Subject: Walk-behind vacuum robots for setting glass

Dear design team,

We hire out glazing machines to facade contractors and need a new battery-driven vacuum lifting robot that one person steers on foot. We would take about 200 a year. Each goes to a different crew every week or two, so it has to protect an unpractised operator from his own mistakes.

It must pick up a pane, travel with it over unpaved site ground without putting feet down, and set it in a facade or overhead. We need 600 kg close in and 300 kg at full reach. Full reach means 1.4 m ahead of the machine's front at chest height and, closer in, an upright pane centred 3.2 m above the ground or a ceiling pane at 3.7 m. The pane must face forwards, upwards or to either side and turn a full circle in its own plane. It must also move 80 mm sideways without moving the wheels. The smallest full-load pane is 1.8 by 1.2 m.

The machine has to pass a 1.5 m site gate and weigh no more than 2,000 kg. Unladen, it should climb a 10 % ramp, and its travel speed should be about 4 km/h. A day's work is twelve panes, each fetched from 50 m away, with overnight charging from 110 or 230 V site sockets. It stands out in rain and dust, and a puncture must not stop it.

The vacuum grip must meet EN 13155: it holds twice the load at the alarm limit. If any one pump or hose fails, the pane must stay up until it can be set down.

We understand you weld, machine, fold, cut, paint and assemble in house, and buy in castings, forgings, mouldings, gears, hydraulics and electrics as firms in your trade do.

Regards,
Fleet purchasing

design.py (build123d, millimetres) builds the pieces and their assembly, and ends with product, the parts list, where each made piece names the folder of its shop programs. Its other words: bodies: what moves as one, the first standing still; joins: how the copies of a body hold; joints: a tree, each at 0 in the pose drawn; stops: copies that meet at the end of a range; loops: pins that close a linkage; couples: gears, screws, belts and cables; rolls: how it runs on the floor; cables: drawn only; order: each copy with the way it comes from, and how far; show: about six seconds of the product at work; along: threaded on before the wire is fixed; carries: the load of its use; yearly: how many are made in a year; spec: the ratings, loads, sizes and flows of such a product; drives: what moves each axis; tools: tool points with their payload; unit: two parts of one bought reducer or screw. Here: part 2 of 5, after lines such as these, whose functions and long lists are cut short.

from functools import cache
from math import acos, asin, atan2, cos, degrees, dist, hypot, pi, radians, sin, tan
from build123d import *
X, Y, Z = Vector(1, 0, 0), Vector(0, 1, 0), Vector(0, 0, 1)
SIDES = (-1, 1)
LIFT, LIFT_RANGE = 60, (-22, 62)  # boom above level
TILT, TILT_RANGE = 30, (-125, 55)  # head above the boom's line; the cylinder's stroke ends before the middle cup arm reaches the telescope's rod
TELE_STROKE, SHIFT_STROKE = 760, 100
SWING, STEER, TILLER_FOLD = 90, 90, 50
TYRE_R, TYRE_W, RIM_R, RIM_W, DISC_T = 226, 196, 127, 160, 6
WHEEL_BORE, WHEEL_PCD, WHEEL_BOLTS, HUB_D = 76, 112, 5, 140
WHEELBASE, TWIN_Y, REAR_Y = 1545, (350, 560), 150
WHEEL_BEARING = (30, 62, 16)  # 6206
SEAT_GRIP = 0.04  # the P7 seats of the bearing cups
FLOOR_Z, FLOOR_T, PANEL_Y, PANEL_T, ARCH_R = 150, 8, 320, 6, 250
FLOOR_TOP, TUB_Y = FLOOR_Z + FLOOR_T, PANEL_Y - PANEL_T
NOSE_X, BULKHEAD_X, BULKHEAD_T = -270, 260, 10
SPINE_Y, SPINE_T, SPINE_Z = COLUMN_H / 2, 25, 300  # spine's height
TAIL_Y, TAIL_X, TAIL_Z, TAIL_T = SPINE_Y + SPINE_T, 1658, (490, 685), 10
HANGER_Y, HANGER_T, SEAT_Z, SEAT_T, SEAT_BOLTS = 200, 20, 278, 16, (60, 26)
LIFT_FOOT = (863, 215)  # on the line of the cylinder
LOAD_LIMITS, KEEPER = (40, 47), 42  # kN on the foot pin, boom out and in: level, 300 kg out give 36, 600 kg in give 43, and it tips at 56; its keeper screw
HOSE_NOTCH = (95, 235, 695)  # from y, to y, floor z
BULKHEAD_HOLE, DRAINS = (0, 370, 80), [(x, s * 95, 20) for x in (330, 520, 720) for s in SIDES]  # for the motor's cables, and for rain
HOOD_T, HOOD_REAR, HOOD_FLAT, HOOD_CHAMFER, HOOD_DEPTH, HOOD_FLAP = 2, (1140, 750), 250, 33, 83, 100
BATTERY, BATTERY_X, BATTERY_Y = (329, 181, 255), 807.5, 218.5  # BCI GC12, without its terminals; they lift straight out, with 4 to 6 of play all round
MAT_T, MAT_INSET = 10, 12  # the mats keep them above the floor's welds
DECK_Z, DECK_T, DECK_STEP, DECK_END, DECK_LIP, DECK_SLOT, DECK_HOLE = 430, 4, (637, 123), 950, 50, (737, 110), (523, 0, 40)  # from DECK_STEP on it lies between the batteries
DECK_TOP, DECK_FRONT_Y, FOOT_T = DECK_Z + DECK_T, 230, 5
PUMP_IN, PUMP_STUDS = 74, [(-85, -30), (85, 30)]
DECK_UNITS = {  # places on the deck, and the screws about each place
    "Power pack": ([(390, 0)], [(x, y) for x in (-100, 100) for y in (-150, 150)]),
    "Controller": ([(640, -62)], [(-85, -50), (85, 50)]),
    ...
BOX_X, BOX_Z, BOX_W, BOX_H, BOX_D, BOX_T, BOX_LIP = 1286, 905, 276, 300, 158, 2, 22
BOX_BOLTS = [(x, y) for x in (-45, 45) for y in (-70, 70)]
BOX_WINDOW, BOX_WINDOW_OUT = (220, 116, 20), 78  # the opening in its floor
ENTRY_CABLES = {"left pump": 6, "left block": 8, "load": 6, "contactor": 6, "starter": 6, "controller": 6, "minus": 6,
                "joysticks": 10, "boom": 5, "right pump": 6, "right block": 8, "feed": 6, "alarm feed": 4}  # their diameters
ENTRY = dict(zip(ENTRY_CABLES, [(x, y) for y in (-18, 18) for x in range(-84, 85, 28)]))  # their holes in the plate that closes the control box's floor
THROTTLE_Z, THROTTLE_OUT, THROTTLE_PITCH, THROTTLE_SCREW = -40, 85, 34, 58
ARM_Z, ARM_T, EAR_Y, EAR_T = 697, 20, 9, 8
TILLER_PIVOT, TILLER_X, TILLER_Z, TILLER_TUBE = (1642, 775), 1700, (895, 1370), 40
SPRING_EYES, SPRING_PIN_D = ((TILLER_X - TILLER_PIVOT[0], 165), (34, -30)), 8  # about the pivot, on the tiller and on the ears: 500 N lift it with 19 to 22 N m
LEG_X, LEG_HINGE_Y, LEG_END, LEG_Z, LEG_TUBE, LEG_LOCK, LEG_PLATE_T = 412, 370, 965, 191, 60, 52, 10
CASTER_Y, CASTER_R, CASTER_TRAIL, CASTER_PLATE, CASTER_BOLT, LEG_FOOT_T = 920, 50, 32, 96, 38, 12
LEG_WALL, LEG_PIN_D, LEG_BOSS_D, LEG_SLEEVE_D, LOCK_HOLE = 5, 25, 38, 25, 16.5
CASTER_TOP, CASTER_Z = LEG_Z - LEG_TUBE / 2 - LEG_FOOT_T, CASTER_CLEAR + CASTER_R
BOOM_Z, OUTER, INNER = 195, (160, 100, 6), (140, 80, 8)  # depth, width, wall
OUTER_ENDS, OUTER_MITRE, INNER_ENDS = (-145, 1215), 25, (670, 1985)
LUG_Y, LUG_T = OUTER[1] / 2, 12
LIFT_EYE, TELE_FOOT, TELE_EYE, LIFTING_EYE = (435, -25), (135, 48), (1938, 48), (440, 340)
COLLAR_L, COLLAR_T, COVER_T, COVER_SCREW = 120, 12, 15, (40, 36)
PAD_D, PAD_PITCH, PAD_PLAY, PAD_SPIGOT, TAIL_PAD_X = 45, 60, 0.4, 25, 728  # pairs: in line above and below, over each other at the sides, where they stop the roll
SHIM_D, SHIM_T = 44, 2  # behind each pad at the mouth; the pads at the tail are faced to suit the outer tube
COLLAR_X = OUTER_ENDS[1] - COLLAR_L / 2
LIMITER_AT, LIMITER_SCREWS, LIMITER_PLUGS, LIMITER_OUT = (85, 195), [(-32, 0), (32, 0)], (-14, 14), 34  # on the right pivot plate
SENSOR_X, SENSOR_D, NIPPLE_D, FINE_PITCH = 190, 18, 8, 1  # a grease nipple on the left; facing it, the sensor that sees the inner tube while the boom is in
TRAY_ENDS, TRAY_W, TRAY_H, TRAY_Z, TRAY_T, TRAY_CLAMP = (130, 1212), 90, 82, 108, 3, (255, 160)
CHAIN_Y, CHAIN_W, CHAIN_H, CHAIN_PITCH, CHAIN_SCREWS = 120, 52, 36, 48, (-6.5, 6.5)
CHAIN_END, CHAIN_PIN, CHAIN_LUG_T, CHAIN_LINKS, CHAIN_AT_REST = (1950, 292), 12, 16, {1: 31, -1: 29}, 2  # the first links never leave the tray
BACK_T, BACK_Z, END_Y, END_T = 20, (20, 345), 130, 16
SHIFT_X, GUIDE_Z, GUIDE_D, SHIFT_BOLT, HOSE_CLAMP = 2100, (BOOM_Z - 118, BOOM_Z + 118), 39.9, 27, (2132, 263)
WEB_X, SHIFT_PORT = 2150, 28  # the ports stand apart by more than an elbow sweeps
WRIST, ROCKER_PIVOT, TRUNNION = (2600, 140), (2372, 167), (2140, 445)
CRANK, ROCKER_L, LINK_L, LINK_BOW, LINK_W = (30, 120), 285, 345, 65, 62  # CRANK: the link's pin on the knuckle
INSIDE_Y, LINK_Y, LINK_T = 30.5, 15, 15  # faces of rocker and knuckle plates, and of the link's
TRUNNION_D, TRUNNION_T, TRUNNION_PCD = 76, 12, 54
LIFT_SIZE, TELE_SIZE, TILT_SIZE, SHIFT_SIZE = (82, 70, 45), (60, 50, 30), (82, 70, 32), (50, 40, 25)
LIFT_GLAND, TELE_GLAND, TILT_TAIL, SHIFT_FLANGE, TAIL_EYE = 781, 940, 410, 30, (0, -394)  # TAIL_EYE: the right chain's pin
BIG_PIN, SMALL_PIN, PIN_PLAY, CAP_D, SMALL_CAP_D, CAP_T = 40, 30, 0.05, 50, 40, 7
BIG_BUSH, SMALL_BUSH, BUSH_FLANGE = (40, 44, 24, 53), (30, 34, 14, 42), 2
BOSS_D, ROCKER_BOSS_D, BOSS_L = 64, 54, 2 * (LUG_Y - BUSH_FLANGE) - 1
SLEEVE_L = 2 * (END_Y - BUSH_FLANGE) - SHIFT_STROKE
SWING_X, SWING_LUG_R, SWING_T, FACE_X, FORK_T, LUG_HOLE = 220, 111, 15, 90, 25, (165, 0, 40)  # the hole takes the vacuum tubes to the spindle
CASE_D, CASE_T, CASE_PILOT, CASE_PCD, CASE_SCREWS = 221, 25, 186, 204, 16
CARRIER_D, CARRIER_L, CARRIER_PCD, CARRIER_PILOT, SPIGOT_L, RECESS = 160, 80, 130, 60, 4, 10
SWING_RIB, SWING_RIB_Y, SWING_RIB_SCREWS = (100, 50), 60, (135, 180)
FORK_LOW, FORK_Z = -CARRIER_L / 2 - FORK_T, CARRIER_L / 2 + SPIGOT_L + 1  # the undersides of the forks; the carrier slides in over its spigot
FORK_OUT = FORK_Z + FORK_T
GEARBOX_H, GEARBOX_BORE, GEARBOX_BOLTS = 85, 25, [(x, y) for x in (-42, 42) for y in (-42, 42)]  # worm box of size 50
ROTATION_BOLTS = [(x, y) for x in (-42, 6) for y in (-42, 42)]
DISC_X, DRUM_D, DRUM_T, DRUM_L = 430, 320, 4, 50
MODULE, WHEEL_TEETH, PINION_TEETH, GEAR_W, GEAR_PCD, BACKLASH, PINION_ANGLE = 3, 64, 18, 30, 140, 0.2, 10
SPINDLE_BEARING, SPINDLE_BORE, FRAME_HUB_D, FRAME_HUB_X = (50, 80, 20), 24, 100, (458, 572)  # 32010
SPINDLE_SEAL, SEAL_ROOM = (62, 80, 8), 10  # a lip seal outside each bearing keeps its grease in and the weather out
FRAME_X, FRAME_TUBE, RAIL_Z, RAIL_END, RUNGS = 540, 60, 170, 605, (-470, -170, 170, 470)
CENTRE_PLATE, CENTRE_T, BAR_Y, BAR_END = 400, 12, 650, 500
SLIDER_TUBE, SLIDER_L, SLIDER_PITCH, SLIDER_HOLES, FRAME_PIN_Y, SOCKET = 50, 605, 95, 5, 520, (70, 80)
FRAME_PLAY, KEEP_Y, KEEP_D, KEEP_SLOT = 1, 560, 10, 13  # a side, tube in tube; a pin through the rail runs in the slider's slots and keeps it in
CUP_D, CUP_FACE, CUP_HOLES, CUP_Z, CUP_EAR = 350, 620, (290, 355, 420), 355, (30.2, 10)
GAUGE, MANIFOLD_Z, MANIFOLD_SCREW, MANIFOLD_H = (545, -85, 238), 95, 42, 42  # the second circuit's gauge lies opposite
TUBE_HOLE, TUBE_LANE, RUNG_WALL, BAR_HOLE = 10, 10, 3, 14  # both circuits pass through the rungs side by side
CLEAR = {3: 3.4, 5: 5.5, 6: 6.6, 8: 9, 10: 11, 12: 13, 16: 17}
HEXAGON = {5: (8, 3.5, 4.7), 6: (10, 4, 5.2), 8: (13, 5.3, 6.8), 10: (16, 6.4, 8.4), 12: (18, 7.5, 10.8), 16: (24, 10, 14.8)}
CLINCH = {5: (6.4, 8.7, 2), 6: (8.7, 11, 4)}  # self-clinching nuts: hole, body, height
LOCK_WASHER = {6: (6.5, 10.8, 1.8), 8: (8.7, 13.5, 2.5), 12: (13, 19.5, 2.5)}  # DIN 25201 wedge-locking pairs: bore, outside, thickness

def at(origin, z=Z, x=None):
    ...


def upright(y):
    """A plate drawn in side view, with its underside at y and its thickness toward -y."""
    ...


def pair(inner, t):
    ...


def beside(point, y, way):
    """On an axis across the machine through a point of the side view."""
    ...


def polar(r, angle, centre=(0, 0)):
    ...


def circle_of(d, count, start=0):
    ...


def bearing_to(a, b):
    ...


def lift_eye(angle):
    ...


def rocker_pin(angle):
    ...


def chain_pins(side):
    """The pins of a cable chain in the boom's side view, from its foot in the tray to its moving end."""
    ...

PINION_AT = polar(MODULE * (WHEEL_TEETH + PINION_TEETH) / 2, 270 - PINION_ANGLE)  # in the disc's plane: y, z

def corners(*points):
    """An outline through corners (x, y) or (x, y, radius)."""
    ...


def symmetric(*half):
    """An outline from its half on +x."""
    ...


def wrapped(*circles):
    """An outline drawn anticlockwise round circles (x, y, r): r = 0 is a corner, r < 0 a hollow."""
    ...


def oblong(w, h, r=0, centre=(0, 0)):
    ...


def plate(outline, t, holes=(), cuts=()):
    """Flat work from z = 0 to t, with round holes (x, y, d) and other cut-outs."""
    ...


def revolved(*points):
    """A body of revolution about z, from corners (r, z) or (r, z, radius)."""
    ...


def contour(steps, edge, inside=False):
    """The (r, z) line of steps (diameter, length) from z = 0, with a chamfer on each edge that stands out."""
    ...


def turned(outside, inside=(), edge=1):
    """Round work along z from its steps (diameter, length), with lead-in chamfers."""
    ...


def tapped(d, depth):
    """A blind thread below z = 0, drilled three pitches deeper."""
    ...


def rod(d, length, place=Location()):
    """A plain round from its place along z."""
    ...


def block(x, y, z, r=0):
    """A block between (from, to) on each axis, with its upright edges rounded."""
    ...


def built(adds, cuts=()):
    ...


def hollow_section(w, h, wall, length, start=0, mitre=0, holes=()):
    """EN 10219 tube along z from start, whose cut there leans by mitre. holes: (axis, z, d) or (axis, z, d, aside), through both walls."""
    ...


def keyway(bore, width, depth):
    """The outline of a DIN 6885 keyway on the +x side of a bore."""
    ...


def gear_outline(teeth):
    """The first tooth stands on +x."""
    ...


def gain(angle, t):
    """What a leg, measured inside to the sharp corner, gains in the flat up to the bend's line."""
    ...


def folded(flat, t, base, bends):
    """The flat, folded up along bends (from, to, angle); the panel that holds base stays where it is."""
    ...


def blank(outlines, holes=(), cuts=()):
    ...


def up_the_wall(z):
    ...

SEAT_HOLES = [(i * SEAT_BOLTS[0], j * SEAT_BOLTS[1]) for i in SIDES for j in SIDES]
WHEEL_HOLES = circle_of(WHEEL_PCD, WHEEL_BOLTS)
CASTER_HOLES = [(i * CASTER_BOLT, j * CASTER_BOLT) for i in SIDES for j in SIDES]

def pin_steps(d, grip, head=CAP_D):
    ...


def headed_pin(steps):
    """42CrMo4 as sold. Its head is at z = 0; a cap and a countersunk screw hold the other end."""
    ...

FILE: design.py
LUG_OUT, INSIDE_OUT, LEG_GRIP = LUG_Y + LUG_T, INSIDE_Y + LUG_T, LEG_TUBE + 2 + 2 * LEG_PLATE_T
MAIN_PIN = pin_steps(BIG_PIN, 2 * LUG_OUT)
RAM_PIN, LINK_PIN = pin_steps(SMALL_PIN, 2 * LUG_OUT), pin_steps(SMALL_PIN, 2 * INSIDE_OUT, SMALL_CAP_D)
LEG_PIN = pin_steps(LEG_PIN_D - 0.1, LEG_GRIP, SMALL_CAP_D)


def make_main_pin():
    return headed_pin(MAIN_PIN)


def make_ram_pin():
    return headed_pin(RAM_PIN)


def make_link_pin():
    return headed_pin(LINK_PIN)


def make_leg_pin():
    return headed_pin(LEG_PIN)


def cap_lines(d):
    """Outside and inside of a cap, countersunk for ISO 10642 M10."""
    r = CLEAR[10] / 2
    return contour([(d, CAP_T)], 1), [(r + 0.3, 0), (r, 0.3), (r, CAP_T - 11.2 + r), (11.2, CAP_T)]


def make_pin_cap():
    outside, inside = cap_lines(CAP_D)
    return revolved(*outside, *inside[::-1])


def make_small_cap():
    outside, inside = cap_lines(SMALL_CAP_D)
    return revolved(*outside, *inside[::-1])


# ======================================================================== booms

OUTER_SECTION = (*OUTER, OUTER_ENDS[1] - OUTER_ENDS[0], OUTER_ENDS[0], OUTER_MITRE)
INNER_SECTION = (*INNER, INNER_ENDS[1] - INNER_ENDS[0], INNER_ENDS[0])


def pad_holes(x, d):
    return [hole for s in SIDES for hole in ((X, x + s * PAD_PITCH / 2, d), (Y, x, d, s * PAD_PITCH / 2))]


def make_outer_tube():
    return built(hollow_section(*OUTER_SECTION, holes=pad_holes(COLLAR_X, PAD_D)), [rod(d, OUTER[1], at((0, 0, SENSOR_X), side)) for d, side in ((SENSOR_D, Y), (NIPPLE_D, -Y))])


def make_boom_end():
    return plate(oblong(round(OUTER[0] / cos(radians(OUTER_MITRE))) - 6, OUTER[1] - 6, 8), 4)


def make_pivot_plate():
    outline = corners((-125, 225, 20), (-130, 50, 150), (-95, -65, 70), (0, -112, 80), (100, -72, 100), (170, 5, 70), (170, 225, 20))
    return plate(outline, LUG_T, [(0, 0, BIG_PIN), (*TELE_FOOT, SMALL_PIN), *[(LIMITER_AT[0] + x, LIMITER_AT[1] + z, 6) for x, z in LIMITER_SCREWS]])


def make_lift_lug():
    outline = wrapped((*LIFT_EYE, 42), (535, 150, 20), (535, 255, 20), (*LIFTING_EYE, 34), (370, 255, 20), (370, 150, 20))
    return plate(outline, LUG_T, [(*LIFT_EYE, BIG_PIN), (*LIFTING_EYE, 25.4)], [oblong(110, 50, 24, (455, 210))])


def make_lifting_bar():
    return built(rod(25, 2 * LUG_OUT))


PAD_SPOTS, COVER_HOLES = [(s * PAD_PITCH / 2, 0) for s in SIDES], [(i * COVER_SCREW[0], j * COVER_SCREW[1]) for i in SIDES for j in SIDES]


def collar_bar(outline):
    """Its two pads lie along x."""
    return plate(outline, COLLAR_T, [*[(*p, PAD_D + 0.3) for p in PAD_SPOTS], *[(*p, 10) for p in COVER_HOLES]])


def make_collar_top():
    return collar_bar(oblong(COLLAR_L, OUTER[1] + 2 * COLLAR_T))


def make_collar_side():
    return collar_bar(oblong(OUTER[0], COLLAR_L))


PAD_GAP = (OUTER[0] - INNER[0]) / 2 - OUTER[2] - PAD_PLAY
MOUTH_PAD = ([(PAD_D - 0.3, PAD_GAP + OUTER[2] + COLLAR_T - SHIM_T)],)
TAIL_PAD = ([(PAD_D, PAD_GAP), (PAD_SPIGOT + 0.08, INNER[2])],)


def make_mouth_pad():
    return turned(*MOUTH_PAD)


def make_pad_shim():
    """Sets the boom's play. Sheet of 1, 1.5, 2.5 or 3 takes its place where the tubes need it, to leave 0.5 to 1 between facing pads."""
    return plate(Circle(SHIM_D / 2), SHIM_T)


def make_tail_pad():
    return turned(*TAIL_PAD)


def make_pad_cover():
    """The lower one takes 29 kN with 300 kg out: 10 MPa on its pads, 7.3 kN on each screw."""
    return plate(oblong(2 * COVER_SCREW[0] + 32, 2 * COVER_SCREW[1] + 26, 10), COVER_T, [(*p, CLEAR[10]) for p in COVER_HOLES])


def tray_sheet(side):
    """An angle along the boom, from its inner edge out to side."""
    t, g = TRAY_T, gain(90, TRAY_T)
    line = TRAY_W - t + g
    wide = line + g + TRAY_H - t
    outline = corners((TRAY_ENDS[0], 0), (TRAY_ENDS[1], 0), (TRAY_ENDS[1], side * wide, 12), (TRAY_ENDS[0], side * wide, 12))
    holes = [*[(chain_pins(side)[0][0] - CHAIN_PITCH / 2, side * (CHAIN_Y - LUG_OUT + y), CLINCH[5][0]) for y in CHAIN_SCREWS], (TRAY_CLAMP[0], side * (line + g + TRAY_CLAMP[1] - TRAY_Z - t), CLEAR[10])]
    return blank(outline, holes), t, (600, side * 20), [((TRAY_ENDS[0], side * line), (TRAY_ENDS[1], side * line), 90)]


def make_left_tray():
    return folded(*tray_sheet(1))


def make_right_tray():
    return folded(*tray_sheet(-1))


def make_inner_tube():
    return hollow_section(*INNER_SECTION, holes=pad_holes(TAIL_PAD_X, PAD_SPIGOT))


def make_back_plate():
    return plate(symmetric((END_Y, BACK_Z[0]), (END_Y, BACK_Z[1])), BACK_T, [(0, BOOM_Z, 30)])


SHIFT_HOLES = [(i * SHIFT_BOLT, j * SHIFT_BOLT) for i in SIDES for j in SIDES]


def make_end_plate():
    outline = corners((INNER_ENDS[1], BACK_Z[0]), (2095, BACK_Z[0], 50), (2150, 60, 50), (2150, 358, 48), (2020, 358, 40), (INNER_ENDS[1], BACK_Z[1]))
    holes = [*[(SHIFT_X, z, BIG_PIN) for z in GUIDE_Z], (SHIFT_X, BOOM_Z, 50.5), *[(SHIFT_X + x, BOOM_Z + z, 8) for x, z in SHIFT_HOLES], (*HOSE_CLAMP, 6)]
    return plate(outline, END_T, holes)


def make_rod_lug():
    return plate(wrapped((*TELE_EYE, 32), (INNER_ENDS[1], BACK_Z[0], 0), (INNER_ENDS[1], 88, 0)), LUG_T, [(*TELE_EYE, SMALL_PIN)])


def make_chain_lug():
    return plate(wrapped((*CHAIN_END, 16), (INNER_ENDS[1], CHAIN_END[1] - 24, 0), (INNER_ENDS[1], CHAIN_END[1] + 24, 0)), CHAIN_LUG_T, [(*CHAIN_END, 10)])


# ======================================================================== carriage and tilt linkage

GUIDE_L = 2 * (END_Y + END_T)


def make_guide_bar():
    return built(turned([(GUIDE_D, GUIDE_L)]), [Pos(0, 0, GUIDE_L) * tapped(10, 22), Rot(180, 0, 0) * tapped(10, 22)])


SLEEVE = ([(BOSS_D - 0.3, SLEEVE_L)], [(BIG_BUSH[1], SLEEVE_L)])
TRUNNION_HOLES = circle_of(TRUNNION_PCD, 4, 45)


def make_sleeve():
    return turned(*SLEEVE)


def cheek(shift_hole):
    outline = wrapped((*WRIST, 43), (*TRUNNION, 55), (SHIFT_X, GUIDE_Z[1], 48), (SHIFT_X, GUIDE_Z[0], 48), (2215, 37, -60))
    holes = [(*WRIST, BIG_PIN), (*ROCKER_PIVOT, SMALL_PIN), (*TRUNNION, SMALL_PIN), *[(TRUNNION[0] + x, TRUNNION[1] + y, 8) for x, y in TRUNNION_HOLES],
             *[(SHIFT_X, z, BOSS_D) for z in GUIDE_Z], (SHIFT_X, BOOM_Z, shift_hole)]
    return plate(outline, LUG_T, holes)


def make_left_cheek():
    """The shift cylinder passes through it."""
    return cheek(56)


def make_right_cheek():
    """The shift cylinder's rod is bolted to it."""
    return cheek(CLEAR[12])


def make_cheek_web():
    return plate(symmetric((LUG_Y, 105), (LUG_Y, 365)), LUG_T)


TRUNNION_PIN = ([(TRUNNION_D, TRUNNION_T), (SMALL_PIN - PIN_PLAY, LUG_T + 20)],)


def make_trunnion_pin():
    return built(turned(*TRUNNION_PIN), [rod(CLEAR[8], TRUNNION_T, Pos(*p)) for p in TRUNNION_HOLES])


ROCKER_BOSS = ([(ROCKER_BOSS_D - 0.3, BOSS_L)], [(SMALL_BUSH[1], BOSS_L)])


def make_rocker_boss():
    return turned(*ROCKER_BOSS)


def make_rocker_plate():
    return plate(wrapped((0, 0, 40), (0, ROCKER_L, 31)), LUG_T, [(0, 0, ROCKER_BOSS_D), (0, ROCKER_L, SMALL_PIN)])


def link_band(start, end, width):
    """A stretch of the link's bow, between shares of its length."""
    with BuildSketch() as s:
        with BuildLine(mode=Mode.PRIVATE) as spine:
            ThreePointArc((0, 0), (-LINK_BOW, LINK_L / 2), (0, LINK_L))
        SlotArc(spine.edge().trim(start, end), width)
    return s.sketch


def make_link_plate():
    return plate(link_band(0, 1, LINK_W), LINK_T, [(0, 0, SMALL_BUSH[1]), (0, LINK_L, SMALL_BUSH[1])])


def make_link_web():
    """It fills the bow between the plates, where the bending is greatest."""
    return plate(link_band(0.24, 0.8, LINK_W - 6), 2 * LINK_Y)


# ======================================================================== head

def make_knuckle_plate():
    keel, top = FORK_LOW, CRANK[1] + 32
    outline = corners((-50, -100, 20), (265, -100, 25), (265, keel), (FACE_X, keel), (FACE_X, top, 45), (-20, top, 40), (-50, 40, 60))
    return plate(outline, LUG_T, [(0, 0, BOSS_D), (*CRANK, SMALL_PIN)])


FORK_ROOT, FORK_Y = FACE_X + SWING_T - SWING_X, LUG_Y - 2
CARRIER_HOLES = [polar(CARRIER_PCD / 2, a + s * 11) for a in range(0, 360, 90) for s in SIDES]  # in pairs, clear of the knuckle plates


def make_knuckle_face():
    return plate(symmetric((FORK_Y, FORK_LOW), (FORK_Y, FORK_OUT + 10, 8)), SWING_T)


def make_lower_fork():
    """The reducer's carrier is screwed down on it. Its neck passes between the cheeks."""
    waist = lambda s: (FORK_ROOT + 20, s * (FORK_Y + 30), -30)
    outline = wrapped((0, 0, CARRIER_D / 2), waist(1), (FORK_ROOT, FORK_Y, 0), (FORK_ROOT, -FORK_Y, 0), waist(-1))
    return plate(outline, FORK_T, [(0, 0, CARRIER_PILOT), *[(*p, CLEAR[12]) for p in CARRIER_HOLES]])


def make_upper_fork():
    """It also carries the swing gearmotor."""
    half = [(FORK_ROOT, FORK_Y), (-60, 58, 30), (58, 58, 16)]
    return plate(corners(*half, *[(x, -y, *r) for x, y, *r in reversed(half)]), FORK_T, [(0, 0, CARRIER_PILOT), *[(*p, 8) for p in GEARBOX_BOLTS]])


CENTRING_L = FORK_OUT - CARRIER_L / 2 + RECESS - 0.2
CENTRING_SLEEVE = ([(CARRIER_PILOT - PIN_PLAY, CENTRING_L)], [(40, CENTRING_L)])


def make_centring_sleeve():
    """Through it the upper fork steadies the carrier. The worm box shuts it in."""
    return turned(*CENTRING_SLEEVE)


LUG_ROOT, CASE_HOLES = DISC_X - SWING_X, circle_of(CASE_PCD, CASE_SCREWS)
RIB_HOLES = [(x, s * SWING_RIB_Y) for s in SIDES for x in SWING_RIB_SCREWS]


def lug_outline(root):
    return wrapped((0, 0, SWING_LUG_R), (root, -SWING_LUG_R, 0), (root, SWING_LUG_R, 0))


def make_swing_lug():
    """The lower lug. It is welded to the disc, 9 above the rotation's gearbox, and centres the reducer's case."""
    return plate(lug_outline(LUG_ROOT), SWING_T, [(0, 0, CASE_PILOT), *[(*p, CLEAR[8]) for p in CASE_HOLES]])


def make_clamp_lug():
    """The upper lug. The case's screws run into it, and it is screwed to the ribs."""
    return plate(lug_outline(LUG_ROOT - 2), SWING_T, [(0, 0, CASE_PILOT + 1), LUG_HOLE, *[(*p, 8) for p in CASE_HOLES], *[(*p, CLEAR[12]) for p in RIB_HOLES]])


def make_swing_rib():
    return plate(oblong(*SWING_RIB, centre=(LUG_ROOT - SWING_RIB[0] / 2, 0)), CASE_T, [(x, 0, 12) for x in SWING_RIB_SCREWS])


ROTATION_HOLES = [(PINION_AT[0] - y, PINION_AT[1] - x) for x, y in ROTATION_BOLTS]


def make_disc():
    with BuildSketch() as s:
        Circle(DRUM_D / 2)
    return plate(s.sketch, SWING_T, [(0, 0, SPINDLE_SEAL[0] + 0.3), (*PINION_AT, 34), *[(*p, 8) for p in ROTATION_HOLES]])


DRUM_R, DRUM_ARC = DRUM_D / 2 - DRUM_T, 359.8  # rolled, with a root gap for the seam's weld


def make_drum():
    with BuildPart() as p:
        with BuildSketch(Plane.XZ):
            with Locations((DRUM_R + DRUM_T / 2, DRUM_L / 2)):
                Rectangle(DRUM_T, DRUM_L)
        revolve(axis=Axis.Z, revolution_arc=DRUM_ARC)
    return p.part


SPINDLE_NUT_L, SPINDLE_THREAD_L, SPINDLE_SEAT = 14, 18, FRAME_HUB_X[0] + SEAL_ROOM
SPINDLE_L = FRAME_HUB_X[1] + SPINDLE_NUT_L + 1 - DISC_X
SPINDLE = ([(SPINDLE_SEAL[0], SPINDLE_SEAT - DISC_X), (SPINDLE_BEARING[0], DISC_X + SPINDLE_L - SPINDLE_SEAT)], [(SPINDLE_BORE, SPINDLE_L)])


def make_spindle():
    """Hollow for the vacuum tubes; its end has an M50 x 1.5 thread for a KMK10 locknut."""
    return turned(*SPINDLE)


SPINDLE_RING = ([(SPINDLE_SEAL[0], SEAL_ROOM)], [(SPINDLE_BEARING[0] + 0.1, SEAL_ROOM)])


def make_spindle_ring():
    """Under the locknut; the front seal runs on it."""
    return turned(*SPINDLE_RING, edge=0.5)


FRAME_HUB_L, FRAME_SEAT = FRAME_HUB_X[1] - FRAME_HUB_X[0], (SPINDLE_BEARING[1] - SEAT_GRIP, SPINDLE_BEARING[2] + SEAL_ROOM)
FRAME_HUB = ([(FRAME_HUB_D - 0.1, FRAME_HUB_L)], [FRAME_SEAT, (72, FRAME_HUB_L - 2 * FRAME_SEAT[1]), FRAME_SEAT])


def make_frame_hub():
    return turned(*FRAME_HUB)


GEAR_HOLES = circle_of(GEAR_PCD, 6)
GEAR_BLANK = ([(MODULE * (WHEEL_TEETH + 2), GEAR_W)], [(FRAME_HUB_D, GEAR_W)])
PINION_HUB, PINION_HUB_D = 18, 45
PINION_BLANK = ([(PINION_HUB_D, PINION_HUB), (MODULE * (PINION_TEETH + 2), GEAR_W + 2)], [(GEARBOX_BORE, PINION_HUB + GEAR_W + 2)])


def toothed(steps, outline, cuts=()):
    with BuildPart() as p:
        add(turned(*steps, edge=0.5))
        extrude(outline, 2 * GEAR_W, mode=Mode.INTERSECT)
        if cuts:
            add(cuts, mode=Mode.SUBTRACT)
    return p.part


def make_gear_wheel():
    return toothed(GEAR_BLANK, gear_outline(WHEEL_TEETH), [rod(8, GEAR_W, Pos(*p)) for p in GEAR_HOLES])


def make_pinion():
    return toothed(PINION_BLANK, gear_outline(PINION_TEETH), [plate(keyway(GEARBOX_BORE, 8, 3.3), 2 * GEAR_W), rod(6, 25, at((0, 0, PINION_HUB / 2), Y))])


# ======================================================================== cup frame

MANIFOLD_HOLES = [(k * MANIFOLD_SCREW, s * MANIFOLD_Z) for s in SIDES for k in SIDES]


def make_centre_plate():
    return plate(oblong(CENTRE_PLATE, CENTRE_PLATE - 16, 6), CENTRE_T, [(0, 0, FRAME_HUB_D + 0.2), *[(*polar(GEAR_PCD / 2, a), CLEAR[8]) for a in GEAR_SCREW_ANGLES], *[(*p, 6) for p in MANIFOLD_HOLES]])


GEAR_SCREW_ANGLES = [270 - PINION_ANGLE + 360 * k / len(GEAR_HOLES) for k in range(len(GEAR_HOLES))]
# Rails and sockets are cut from telescoping tube, which is sold with its inside seam scarfed.
RAIL_SECTION = (FRAME_TUBE, FRAME_TUBE, (FRAME_TUBE - SLIDER_TUBE) / 2 - FRAME_PLAY, 2 * RAIL_END, -RAIL_END)
RUNG_SECTION = (FRAME_TUBE, FRAME_TUBE, RUNG_WALL, 2 * RAIL_Z - FRAME_TUBE, FRAME_TUBE / 2 - RAIL_Z)
ARM_SECTION = (FRAME_TUBE, FRAME_TUBE, 3, BAR_END - RAIL_Z - FRAME_TUBE / 2, RAIL_Z + FRAME_TUBE / 2)
BAR_SECTION = (FRAME_TUBE, FRAME_TUBE, 3, 2 * BAR_END, -BAR_END)
SOCKET_SECTION = (SOCKET[0], SOCKET[0], (SOCKET[0] - FRAME_TUBE) / 2 - FRAME_PLAY, SOCKET[1], -SOCKET[1] / 2)
SLIDER_SECTION = (SLIDER_TUBE, SLIDER_TUBE, 4, SLIDER_L, BAR_Y - SOCKET[0] / 2 - SLIDER_L)


def make_rail():
    return hollow_section(*RAIL_SECTION, holes=[hole for s in SIDES for hole in ((Y, s * FRAME_PIN_Y, 12.5), (X, s * KEEP_Y, KEEP_D))])


def make_rung():
    return hollow_section(*RUNG_SECTION, holes=[(Y, 0, TUBE_HOLE, s * TUBE_LANE) for s in SIDES])


def make_cup_arm():
    return hollow_section(*ARM_SECTION, holes=[(Y, z, 12.5) for z in CUP_HOLES])


def make_cup_bar():
    return hollow_section(*BAR_SECTION, holes=[(Y, 0, BAR_HOLE), *[(Y, s * z, 12.5) for z in CUP_HOLES for s in SIDES]])


def make_bar_socket():
    """Its screw presses the bar against the back wall, where it is welded."""
    return built(hollow_section(*SOCKET_SECTION), [rod(8, SOCKET[0], at((0, 0, 0), X))])


BAR_TRAVEL = (SLIDER_HOLES - 1) * SLIDER_PITCH
SLIDER_SLOT = (KEEP_Y - BAR_TRAVEL / 2, BAR_TRAVEL + KEEP_D + 0.4, KEEP_SLOT)  # middle, length, width


def make_slider():
    with BuildPart() as p:
        add(hollow_section(*SLIDER_SECTION, holes=[(Y, FRAME_PIN_Y - k * SLIDER_PITCH, 12.5) for k in range(SLIDER_HOLES)]))
        with BuildSketch(Plane((0, 0, SLIDER_SLOT[0]), x_dir=Z, z_dir=X)):
            SlotOverall(*SLIDER_SLOT[1:])
        extrude(amount=SLIDER_TUBE, both=True, mode=Mode.SUBTRACT)
    return p.part


def make_gauge_bracket():
    return plate(oblong(40, 60, centre=(0, RAIL_Z + FRAME_TUBE / 2 + 30 - GAUGE[2])), 4, [(0, 0, 12.5)])


# ======================================================================== bought: fasteners, bushes and bearings

def hexagon(flats, height, z=0):
    with BuildPart() as p:
        with BuildSketch(Plane.XY.offset(z)):
            RegularPolygon(flats / 2, 6, major_radius=False)
        extrude(amount=height)
    return p.part


def shank(d, length):
    return [(0, -length), (d / 2 - 0.5, -length), (d / 2, 0.5 - length)]


def socket_screw(d, length):
    head = {3: 5.5, 6: 10, 8: 13, 10: 16, 12: 18}[d] / 2
    return built(revolved(*shank(d, length), (d / 2, 0), (head, 0), (head, 0.9 * d), (head - 0.1 * d, d), (0, d)), [hexagon(0.8 * d, d, d / 2)])


def button_screw(d, length):
    head, high = {5: 4.75, 6: 5.25, 8: 7}[d], 0.55 * d
    return built(revolved(*shank(d, length), (d / 2, 0), (head, 0), (head, 0.7 * high, 0.45 * high), (0.4 * d, high), (0, high)), [hexagon(0.6 * d, d, 0.2 * d)])


def hex_bolt(d, length):
    return built([revolved(*shank(d, length), (d / 2, 0), (0, 0)), hexagon(*HEXAGON[d][:2])])


def lock_nut(d):
    flats, _, high = HEXAGON[d]
    return built([hexagon(flats, high), rod(0.9 * flats, 0.3 * d, Pos(0, 0, high))], [rod(d, 2 * high)])


def ring(bore, outside, length, z=0):
    return revolved((bore / 2, z), (outside / 2, z), (outside / 2, z + length), (bore / 2, z + length))


def lock_washer(d):
    """A wedge-locking pair, under each screw whose grip is too short to keep its preload."""
    return ring(*LOCK_WASHER[d])


def make_cap_screw():
    return built(revolved(*shank(10, 25), (5, -6.2), (11.2, 0), (0, 0)), [hexagon(6, 4, -4)])


def make_set_screw():
    return built(revolved(*shank(6, 10), (3, 0), (0, 0)), [hexagon(3, 3, -3)])


def parallel_key(length):
    with BuildPart() as p:
        with BuildSketch(Plane((0, 0, 0), x_dir=Z, z_dir=X)):
            SlotOverall(length, 8)
        extrude(amount=7)
    return p.part


def flanged_bush(bore, outside, length, flange):
    return built(Pos(0, 0, -BUSH_FLANGE) * turned([(flange, BUSH_FLANGE), (outside, length)], [(bore, length + BUSH_FLANGE)], 0.5))


def taper_cone(bore, outside, width):
    """Cone and rollers, with the cone's back on z = 0."""
    r = outside / 2
    return revolved((bore / 2, 0), (r - 8, 0), (r - 8, 3), (r - 3.55, 4.5), (r - 6.9, width - 0.5), (bore / 2, width - 0.5))


def taper_cup(bore, outside, width):
    r = outside / 2
    return revolved((r - 3.5, 4.5), (r, 4.5), (r, width), (r - 6.95, width))


def make_hub_inner_ring():
    bore, _, w = WHEEL_BEARING
    return revolved((bore / 2, 0), (20, 0), (20, 4), (26, 5, 3), (26, w - 5, 3), (20, w - 4), (20, w), (bore / 2, w))


def make_hub_outer_ring():
    """With its seals."""
    _, outside, w = WHEEL_BEARING
    return revolved((outside / 2, 0), (outside / 2, w), (20.1, w), (20.1, w - 3.95), (26.05, w - 4.95, 3), (26.05, 4.95, 3), (20.1, 3.95), (20.1, 0))


def shoulder_screw(length):
    """ISO 7379, 12 x M10; its shoulder stands on z = 0."""
    return built(revolved(*shank(10, 16), (5, 0), (CHAIN_PIN / 2, 0), (CHAIN_PIN / 2, length), (9, length), (9, length + 9), (0, length + 9)), [hexagon(6, 5, length + 4)])


def make_locknut():
    return built(revolved((25, 0), (31, 0), (35, 3), (35, SPINDLE_NUT_L), (25, SPINDLE_NUT_L)), [Rot(0, 0, a) * block((32.5, 36), (-3, 3), (0, SPINDLE_NUT_L)) for a in range(0, 360, 90)])


def lock_pin(d, length):
    """A ball-lock pin; its knob stands on z = 0."""
    return revolved((0, -length), (d / 2 - 2, -length), (d / 2, 2 - length), (d / 2, 0), (d / 2 + 4, 0), (d / 2 + 3, 8), (d / 2 + 8, 11), (d / 2 + 8, 18, 3), (0, 18))


def clinch_nut(d):
    hole, body, high = CLINCH[d]
    return built([ring(d, body, high), ring(d, hole, 0.9, -0.9)])


def clinch_stud(d, length):
    return revolved((0, 0), (d / 2, 0), (d / 2, length - 0.6), (d / 2 - 0.6, length), (0, length))


def grommet(hole, t, flange=6):
    """A rubber lining for a hole in a wall from z = 0 to t, with its flange below."""
    with BuildPart() as p:
        extrude(offset(hole, flange, mode=Mode.PRIVATE), -2)
        extrude(hole, t + 2)
        extrude(offset(hole, -2, mode=Mode.PRIVATE), t + 2, both=True, mode=Mode.SUBTRACT)
    return p.part


def make_bulkhead_grommet():
    return grommet(Circle(BULKHEAD_HOLE[2] / 2), BULKHEAD_T)


def make_deck_grommet():
    return grommet(Circle(DECK_HOLE[2] / 2), DECK_T)


def make_lug_grommet():
    return grommet(Circle(LUG_HOLE[2] / 2), SWING_T)


def make_rung_grommet():
    return grommet(Circle(TUBE_HOLE / 2), RUNG_WALL, 3)


def make_box_grommet():
    return grommet(oblong(*BOX_WINDOW), BOX_T)


def make_entry_plate():
    """It snaps into the control box's floor; each cable is pushed through a membrane of its own."""
    w, h, r = BOX_WINDOW
    holes = [(*ENTRY[name], d) for name, d in ENTRY_CABLES.items()]
    return built([Pos(0, 0, -2) * plate(oblong(w + 12, h + 12, r + 6), 2, holes), plate(oblong(w, h, r), BOX_T + 2, holes)])


def make_notch_grommet():
    """A length of edge strip, in the rear wall's own plane."""
    y0, y1, floor = HOSE_NOTCH
    low, top = up_the_wall(floor), up_the_wall(HOOD_REAR[1] - 4)
    return built(grommet(oblong(y1 - y0, 200, 12, ((y0 + y1) / 2, low + 100)), PANEL_T), block((0, TUB_Y), (top - 2, top + 200), (-10, 20)))


# ======================================================================== bought: wheels and axle

RIM_LIP, VALVE_SEAT = 15, at((RIM_R - 11, 0, RIM_W / 2 - 22), (-1, 0, 1))


def make_tyre():
    half = [(RIM_R, RIM_W / 2), (RIM_R + RIM_LIP + 1, RIM_W / 2), (152, 92, 12), (182, TYRE_W / 2 + 1, 70), (TYRE_R - 4, 88, 30), (TYRE_R, 56)]
    for z in (50, 17):  # grooves round the tread
        half += [(TYRE_R, z + 2.5), (TYRE_R - 5, z + 2.5), (TYRE_R - 5, z - 2.5), (TYRE_R, z - 2.5)]
    carcass = revolved(*half, *[(r, -z, *rest) for r, z, *rest in reversed(half)])
    sipes = [Rot(0, 0, 9 * k + 2 * s) * Pos(TYRE_R + 2, 0, s * 60) * Rot(s * 12, s * -4, 0) * Solid.make_box(20, 6, 86, Plane((-10, -3, -43))) for k in range(40) for s in SIDES]
    return built(carcass, sipes)


def make_rim():
    t, w = DISC_T / 2, RIM_W / 2
    half = [(RIM_R, w), (RIM_R + RIM_LIP, w), (RIM_R + RIM_LIP, w + 7, 3), (RIM_R - 3, w + 7, 6), (RIM_R - 7, w - 18, 8), (RIM_R - 15, w - 26, 8), (RIM_R - 19, t + 12, 10), (88, t + 12, 8), (76, t), (WHEEL_BORE / 2, t)]
    body = revolved(*half, *[(r, -z, *rest) for r, z, *rest in reversed(half)])
    return built(body, [rod(11.5, 12, VALVE_SEAT * Pos(0, 0, -6)), *[rod(CLEAR[12], 20, Pos(*p, -10)) for p in WHEEL_HOLES]])


def make_tyre_valve():
    """TR413, with its cap on."""
    return revolved((0, -6), (5.75, -6), (5.75, 6), (4, 20), (4, 22), (5, 22), (5, 32, 2), (0, 32))


def make_hub_plug():
    """Hollow, with three barbs that grip the spacer's bore."""
    barbs = [p for z in (-14, -10, -6) for p in ((29.4, z), (30.2, z + 3), (29.4, z + 3))]
    return revolved((0, 4), (28, 4), (28, -14), *barbs, (29.4, 0), (35, 0), (35, 7, 5), (0, 7))


AXLE_HUB_Y, MOTOR_AT = TWIN_Y[0] - DISC_T / 2, (110, 150)


def make_transaxle():
    across_at = lambda d, y0, y1, centre=(0, 0): rod(d, y1 - y0, beside(centre, y0, 1))
    gearcase = upright(-70) * plate(wrapped((0, 0, 80), (*MOTOR_AT, 88)), 80)
    pads = [Pos(0, s * HANGER_Y, SEAT_Z - TYRE_R - 20) * plate(oblong(160, 88, 8), 20, [(*p, CLEAR[12]) for p in SEAT_HOLES]) for s in SIDES]
    ends = [rod(96, 60, beside((0, 0), s * (AXLE_HUB_Y - 84), s)) for s in SIDES]
    body = [across_at(80, -280, 280), across_at(150, -70, 20), gearcase, across_at(170, -70, 100, MOTOR_AT), across_at(130, 100, 150, MOTOR_AT), *pads, *ends, block((80, 140), (-30, 50), (220, 258), 6)]
    return built(body, [rod(50.1, 70, beside((0, 0), s * (AXLE_HUB_Y - 90), s)) for s in SIDES])

def make_axle_hub():
    return built(revolved((0, -88), (25, -88), (25, -20), (HUB_D / 2, -20), (HUB_D / 2, 0), (WHEEL_BORE / 2 - 0.1, 0), (WHEEL_BORE / 2 - 0.1, 14), (0, 14)), [rod(12, 20, Pos(*p, -20)) for p in WHEEL_HOLES])


CASTER_RACE = CASTER_TOP - 9  # the top of the fork's crown


def make_caster_plate():
    top = Pos(0, 0, CASTER_TOP - 6) * plate(oblong(CASTER_PLATE, CASTER_PLATE, 8), 6, [(*p, CLEAR[8]) for p in CASTER_HOLES])
    return built([top, Pos(0, 0, CASTER_RACE) * revolved((0, -12), (14, -12), (14, -9), (8, -9), (8, 0), (34, 0), (34, 3), (0, 3))])


def make_caster_fork():
    legs = [place * plate(wrapped((CASTER_TRAIL, CASTER_Z, 14), (32, CASTER_RACE - 4, 0), (-24, CASTER_RACE - 4, 0), (-18, CASTER_RACE - 26, 10)), 5) for place in pair(21, 5)]
    return built([*legs, ring(16.1, 72, 8.8, CASTER_RACE - 8.9), rod(12, 58, beside((CASTER_TRAIL, CASTER_Z), -29, 1))])


def make_caster_tyre():
    return revolved((33, -19), (CASTER_R, -19, 7), (CASTER_R, 19, 7), (33, 19))


def make_caster_wheel():
    return revolved((6.05, -20.5), (14, -20.5), (16, -12), (29, -12), (30, -19), (33, -19), (33, 19), (30, 19), (29, 12), (16, 12), (14, 20.5), (6.05, 20.5))


# ======================================================================== bought: hydraulics

PORT_D, PORT_L = 14, 12  # M14 x 1.5, ISO 9974
LIFT_LENGTHS = [dist(LIFT_FOOT, lift_eye(a)) for a in (LIFT_RANGE[0], LIFT, LIFT_RANGE[1])]  # shut, as drawn, open
TILT_LENGTHS = [dist(TRUNNION, rocker_pin(a)) for a in (TILT_RANGE[1], TILT, TILT_RANGE[0])]
TELE_LENGTHS = [dist(TELE_FOOT, TELE_EYE) + d for d in (-TELE_STROKE, 0, 0)]
SHIFT_LENGTHS = [END_Y + END_T + LUG_Y + d * SHIFT_STROKE / 2 for d in (-1, 0, 1)]
LIFT_PISTON, TELE_PISTON, TILT_PISTON, SHIFT_PISTON = (LIFT_GLAND - 50, 60), (TELE_GLAND - 55, 50), (-18, 20), (106, 20)  # end of the bore, piston's length
LIFT_PORTS = [at((-55, 0, LIFT_GLAND - 60), -X, -Z), at((-91, 0, 150), -X, Z)]
TELE_PORTS = [at((0, s * 58, 125), Y * s, -Z) for s in (1, -1)]
TILT_PORTS = [at((-55, 0, -60), -X, -Z), at((-55, 0, TAIL_EYE[1]), -X, -Y)]
SHIFT_PORTS = [at((0, s * SHIFT_PORT, -SHIFT_FLANGE), -Z, -X) for s in SIDES]


def barrel(parts, size, lengths, piston, ports, cuts=()):
    stroke = lengths[2] - lengths[0] + piston[1]
    bore = [rod(size[1], stroke, Pos(0, 0, piston[0] - stroke)), rod(size[2] + 0.1, 80, Pos(0, 0, piston[0]))]
    return built([*parts, *[rod(22, 18, p * Pos(0, 0, -18)) for p in ports]], [*bore, *[rod(PORT_D, PORT_L + 1, p * Pos(0, 0, -PORT_L - 1)) for p in ports], *cuts])


def piston_rod(size, lengths, piston, parts, cuts):
    face = piston[0] - (lengths[2] - lengths[1])
    return built([rod(size[1] - 0.1, piston[1], Pos(0, 0, face - piston[1])), rod(size[2], lengths[1] - face, Pos(0, 0, face)), *parts], cuts)


def eye(d, width, z=0):
    return rod(d, width, beside((0, z), -width / 2, 1))


def make_lift_barrel():
    parts = [eye(66, 2 * SPINE_Y - 1), rod(50, 40), rod(LIFT_SIZE[0], LIFT_GLAND - 40, Pos(0, 0, 38)), rod(90, 36, Pos(0, 0, LIFT_GLAND - 36)), block((-91, -36), (-25, 25), (115, 185), 4)]
    return barrel(parts, LIFT_SIZE, LIFT_LENGTHS, LIFT_PISTON, LIFT_PORTS, [eye(BIG_PIN, 100)])


def make_lift_rod():
    z = LIFT_LENGTHS[1]
    return piston_rod(LIFT_SIZE, LIFT_LENGTHS, LIFT_PISTON, [eye(66, 2 * LUG_Y - 1, z), rod(56, 40, Pos(0, 0, z - 60))], [eye(BIG_PIN, 100, z)])


def make_tele_barrel():
    parts = [eye(48, 2 * LUG_Y - 1), rod(40, 32), rod(TELE_SIZE[0], TELE_GLAND - 32, Pos(0, 0, 30)), rod(66, 45, Pos(0, 0, TELE_GLAND - 45)), block((-24, 24), (-42, 42), (90, 160), 4),
             rod(12, TELE_GLAND - 190, Pos(0, -38, 155)), block((-12, 12), (-46, -20), (TELE_GLAND - 42, TELE_GLAND - 12), 4)]
    return barrel(parts, TELE_SIZE, TELE_LENGTHS, TELE_PISTON, TELE_PORTS, [eye(SMALL_PIN, 100)])


def make_tele_rod():
    z = TELE_LENGTHS[1]
    return piston_rod(TELE_SIZE, TELE_LENGTHS, TELE_PISTON, [eye(50, 2 * LUG_Y - 1, z), rod(44, 75, Pos(0, 0, z - 92))], [eye(SMALL_PIN, 100, z)])


TAIL_THREAD = at((TAIL_EYE[0], -TILT_SIZE[0] / 2, TAIL_EYE[1]), -Y)


def make_tilt_barrel():
    r = TILT_SIZE[0] / 2
    parts = [block((-44, 44), (0.5 - LUG_Y, LUG_Y - 0.5), (-35, 35), 12), rod(2 * r - 0.2, TILT_TAIL - 20, Pos(0, 0, 10 - TILT_TAIL)), block((-r, r), (-r, r), (-TILT_TAIL, 32 - TILT_TAIL), 9)]
    sockets = [rod(SMALL_PIN, 25, beside((0, 0), s * (LUG_Y - 21), s)) for s in SIDES]
    return barrel(parts, TILT_SIZE, TILT_LENGTHS, TILT_PISTON, TILT_PORTS, [*sockets, rod(10, 19, TAIL_THREAD * Pos(0, 0, -19))])


def make_tilt_rod():
    z, w = TILT_LENGTHS[1], 2 * LINK_Y - 0.6
    flats = [block((-40, 40), (min(s * w / 2, s * 20), max(s * w / 2, s * 20)), (z - 50, z + 1)) for s in SIDES]
    return piston_rod(TILT_SIZE, TILT_LENGTHS, TILT_PISTON, [eye(60, w, z)], [eye(SMALL_PIN, 100, z), *flats])


def make_shift_barrel():
    flange = Pos(0, 0, -SHIFT_FLANGE) * plate(oblong(70, 2 * SHIFT_PORT + 24, 6), SHIFT_FLANGE, [(*p, CLEAR[8]) for p in SHIFT_HOLES])
    return barrel([flange, rod(SHIFT_SIZE[0], 134)], SHIFT_SIZE, SHIFT_LENGTHS, SHIFT_PISTON, SHIFT_PORTS)


def make_shift_rod():
    return piston_rod(SHIFT_SIZE, SHIFT_LENGTHS, SHIFT_PISTON, [], [rod(12, 26, Pos(0, 0, SHIFT_LENGTHS[1] - 26))])


LOAD_HEAD, LOAD_GLAND, KEEPER_T = 24, (39, 0, -15), 6


def make_load_pin():
    """The lift cylinder's foot pin; its head stands under z = 0, and a keeper holds its gauges in line with the load."""
    pin = Pos(0, 0, -LOAD_HEAD) * headed_pin(([(CAP_D, LOAD_HEAD), (BIG_PIN - PIN_PLAY, 2 * TAIL_Y)],))
    keeper = Pos(0, 0, -KEEPER_T) * plate(wrapped((0, 0, 20), (0, KEEPER, 12)), KEEPER_T, [(0, KEEPER, CLEAR[8])])
    return built([pin, keeper, rod(14, LOAD_GLAND[0], at((0, 0, LOAD_GLAND[2]), X))])


SENSOR_OUT, WALL_THREAD = 45, OUTER[2] - 0.5


def make_boom_sensor():
    """With its lock nut on z = 0."""
    return built([rod(SENSOR_D, SENSOR_OUT + WALL_THREAD, Pos(0, 0, -WALL_THREAD)), hexagon(24, 4)])


def make_load_limiter():
    """Its plugs, for the relay board and the boom sensor, face out."""
    return built([plate(oblong(80, 34, 6), FOOT_T, [(*p, CLEAR[6]) for p in LIMITER_SCREWS]), block((-25, 25), (-17, 17), (FOOT_T, LIMITER_OUT - 10), 3),
                  *[rod(12, 10, Pos(x, 0, LIMITER_OUT - 10)) for x in LIMITER_PLUGS]])


def make_grease_nipple():
    return built([revolved(*shank(NIPPLE_D, WALL_THREAD), (NIPPLE_D / 2, 0), (2.4, 0), (2.4, 6), (3.25, 7.5), (2.2, 10), (0, 10)), hexagon(9, 3)])


SPRING_LENGTHS = [dist(polar(hypot(*SPRING_EYES[0]), bearing_to((0, 0), SPRING_EYES[0]) - a), SPRING_EYES[1]) for a in (TILLER_FOLD, 0, 0)]  # what the tiller uses of its stroke
SPRING_SIZE, SPRING_ENDS, SPRING_PISTON = (18, 15, 8), (150, SPRING_LENGTHS[1], 200), (105, 8)


def make_spring_barrel():
    return barrel([eye(14, TILLER_TUBE - 6), rod(10, 14), rod(SPRING_SIZE[0], 108, Pos(0, 0, 12))], SPRING_SIZE, SPRING_ENDS, SPRING_PISTON, [], [eye(SPRING_PIN_D + 0.1, TILLER_TUBE)])


def make_spring_rod():
    z = SPRING_ENDS[1]
    return piston_rod(SPRING_SIZE, SPRING_ENDS, SPRING_PISTON, [eye(16, 2 * EAR_Y - 1, z)], [eye(SPRING_PIN_D + 0.1, TILLER_TUBE, z)])


ELBOW_OUT = (44, 0, 19)


def make_elbow():
    outlet = at((0, 0, ELBOW_OUT[2]), X)
    return built([rod(PORT_D, PORT_L, Pos(0, 0, -PORT_L)), hexagon(19, 8), rod(17, 20, Pos(0, 0, 8)), rod(13, 16, outlet), rod(17, ELBOW_OUT[0] - 16, outlet * Pos(0, 0, 16))],
                 [rod(6, PORT_L + 22, Pos(0, 0, -PORT_L)), rod(6, ELBOW_OUT[0], outlet)])


VALVE_PORTS = ((-80, -40, 0, 40, 80), (33, 55))  # columns and rows


def make_valve_bank():
    """The coil on top is the flow regulator's."""
    ports = [rod(16, 13, at((x, -49, z), -Y)) for x in VALVE_PORTS[0] for z in VALVE_PORTS[1]]
    sections = [part for x in (-72, -24, 24, 72) for part in (block((x - 22, x + 22), (-32, 32), (68, 112), 3), rod(36, 120, at((x, -60, 90), Y)))]
    return built([plate(oblong(120, 170, 8), 8, [(*p, CLEAR[8]) for p in BOX_BOLTS]), block((-100, 100), (-50, 50), (8, 68), 4), *sections, *ports, rod(32, 55, at((-80, 50, 26), Y))])


THROTTLES, THROTTLE_END = [k * THROTTLE_PITCH for k in (-1, 0, 1)], 95


def make_throttle_bank():
    valves = [part for x in THROTTLES for part in (block((x - 15, x + 15), (-30, 30), (4, 38), 3), rod(14, 26, Pos(x, 0, 38)), rod(24, 26, Pos(x, 0, 64)))]
    return built([plate(oblong(2 * THROTTLE_SCREW + 16, 30, 4), 4, [(s * THROTTLE_SCREW, 0, CLEAR[5]) for s in SIDES]), *valves], [rod(12, 60, at((x, -30, 21), Y)) for x in THROTTLES])


def make_throttle_stem():
    half = [(6, 30), (10, 30), (10, 44), (7, 46), (7, 52), (9, 54), (9, THROTTLE_END), (3, THROTTLE_END)]
    return revolved(*half, *[(r, -z) for r, z in reversed(half)])


TRAY_WALL, CLAMP_LINES_Y, CLAMP_LINES_Z = LUG_OUT + TRAY_W - TRAY_T, 97, (125, 141, 157, 173)


def make_tray_clamp():
    """Against the tray's wall, with four lines through it."""
    low = TRAY_Z + TRAY_T - TRAY_CLAMP[1]
    return built(block((-15, 15), (low + TRAY_T, 26), (-62, 0), 3), [rod(10, 19, Pos(0, 0, -19)), *[rod(11, 30, at((-15, z - TRAY_CLAMP[1], CLAMP_LINES_Y - TRAY_WALL), X)) for z in CLAMP_LINES_Z]])


def make_hose_clamp():
    return built(block((-9, 9), (-26, 26), (0, 28), 3), [rod(CLEAR[6], 28), *[rod(11, 18, at((-9, s * 15, 16), X)) for s in SIDES]])


# ======================================================================== bought: under the hood

def footed(name, w, h, parts, cuts=()):
    holes = DECK_UNITS[name][1] if name in DECK_UNITS else PUMP_STUDS
    return built([plate(oblong(w, h, 6), FOOT_T, [(*p, CLEAR[6]) for p in holes]), *parts], cuts)


def make_power_pack():
    return footed("Power pack", 220, 330, [block((-88, 88), (-295, -10), (FOOT_T, 215), 20), block((-60, 60), (-10, 70), (FOOT_T, 165), 4), rod(130, 215, at((0, 70, 100), Y)), rod(44, 22, Pos(0, -200, 215)), rod(50, 50, Pos(0, 130, 155)),
                                           rod(12, 17, Pos(0, 240, 160)), *[rod(20, 14, at((58, y, 141), X)) for y in (12, 48)]])


def make_controller():
    return footed("Controller", 186, 120, [block((-72, 72), (-56, 56), (FOOT_T, 58), 8), *[rod(14, 12, Pos(55, y, 58)) for y in (-40, -20, 0, 20, 40)], block((-60, -30), (-25, 25), (58, 72), 2)])


def make_charger():
    return footed("Charger", 186, 120, [block((-72, 72), (-56, 56), (FOOT_T, 62), 6), *[block((-66, 66), (y - 1.5, y + 1.5), (62, 76)) for y in range(-45, 46, 15)]])


def make_vacuum_pump():
    return footed("Vacuum pump", 186, 80, [block((-70, 0), (-34, 34), (FOOT_T, 100), 8), rod(66, 76, at((0, 0, 46), X)), rod(76, 24, Pos(-35, 0, 100))])


def make_vacuum_tank():
    return footed("Vacuum tank", 128, 128, [revolved((0, FOOT_T), (62, FOOT_T), (62, 250, 40), (10, 250), (10, 266), (0, 266))], [revolved((0, 8), (59, 8), (59, 247, 37), (3, 247), (3, 266), (0, 266))])


def make_vacuum_valve():
    return footed("Vacuum valve", 112, 44, [block((-38, 38), (-20, 20), (FOOT_T, 45), 3), rod(34, 70, Pos(-18, 0, 45)), block((5, 35), (-15, 15), (45, 95), 3)])


def make_contactor():
    return footed("Contactor", 92, 54, [block((-28, 28), (-25, 25), (FOOT_T, 85), 6), *[rod(10, 16, Pos(s * 15, 0, 85)) for s in SIDES]])


FUSE_STUDS = [(x, y) for y in (-12, 12) for x in (-28, 0, 28)]


def make_fuse_block():
    """Inner row: 30 A, the battery's feed, 250 A. Outer row: the two ends of the head's own 30 A, and 3 A from the feed for the alarm."""
    return footed("Fuse block", 112, 54, [block((-38, 38), (-25, 25), (FOOT_T, 30), 4), *[rod(10, 16, Pos(*p, 30)) for p in FUSE_STUDS]])


DRIVER_TOP = 60


def make_head_driver():
    return footed("Head driver", 92, 54, [block((-29, 29), (-26, 26), (FOOT_T, DRIVER_TOP - 12), 3), block((-26, 26), (-16, 16), (DRIVER_TOP - 12, DRIVER_TOP), 1)])


def make_battery_mat():
    return plate(oblong(BATTERY[0] - 2 * MAT_INSET, BATTERY[1] - 2 * MAT_INSET, 5), MAT_T)


TERMINALS, TERMINAL_H = [(-140, -55), (140, -55)], 28  # minus, plus


def make_battery():
    l, w, h = BATTERY
    return built([block((-l / 2, l / 2), (-w / 2, w / 2), (0, h), 8), *[rod(20, TERMINAL_H, Pos(*p, h)) for p in TERMINALS]])


# ======================================================================== bought: controls

PANEL_D = 22  # IEC 60947-5-1 panel units


def panel_unit(*head):
    return revolved((0, -40), (9.5, -40), (9.5, -14), (PANEL_D / 2, -14), (PANEL_D / 2, 0), *head)


def make_panel_nut():
    return built(hexagon(27, 7), [rod(PANEL_D, 7)])


STICK_BALL = 22


def make_joystick_base():
    boot = panel_unit((24, 0), (24, 6), (19, 9), (20, 15), (15, 19), (16, 25), (11, 30), (10.5, 36), (9, 36), (4, STICK_BALL), (0, STICK_BALL))
    return built(boot, [Pos(0, 0, STICK_BALL) * Solid.make_sphere(9.1)])


def make_joystick():
    return built([Solid.make_sphere(9), revolved((0, 0), (3.5, 0), (3.5, 34), (6, 46), (6, 70, 4), (0, 70))])
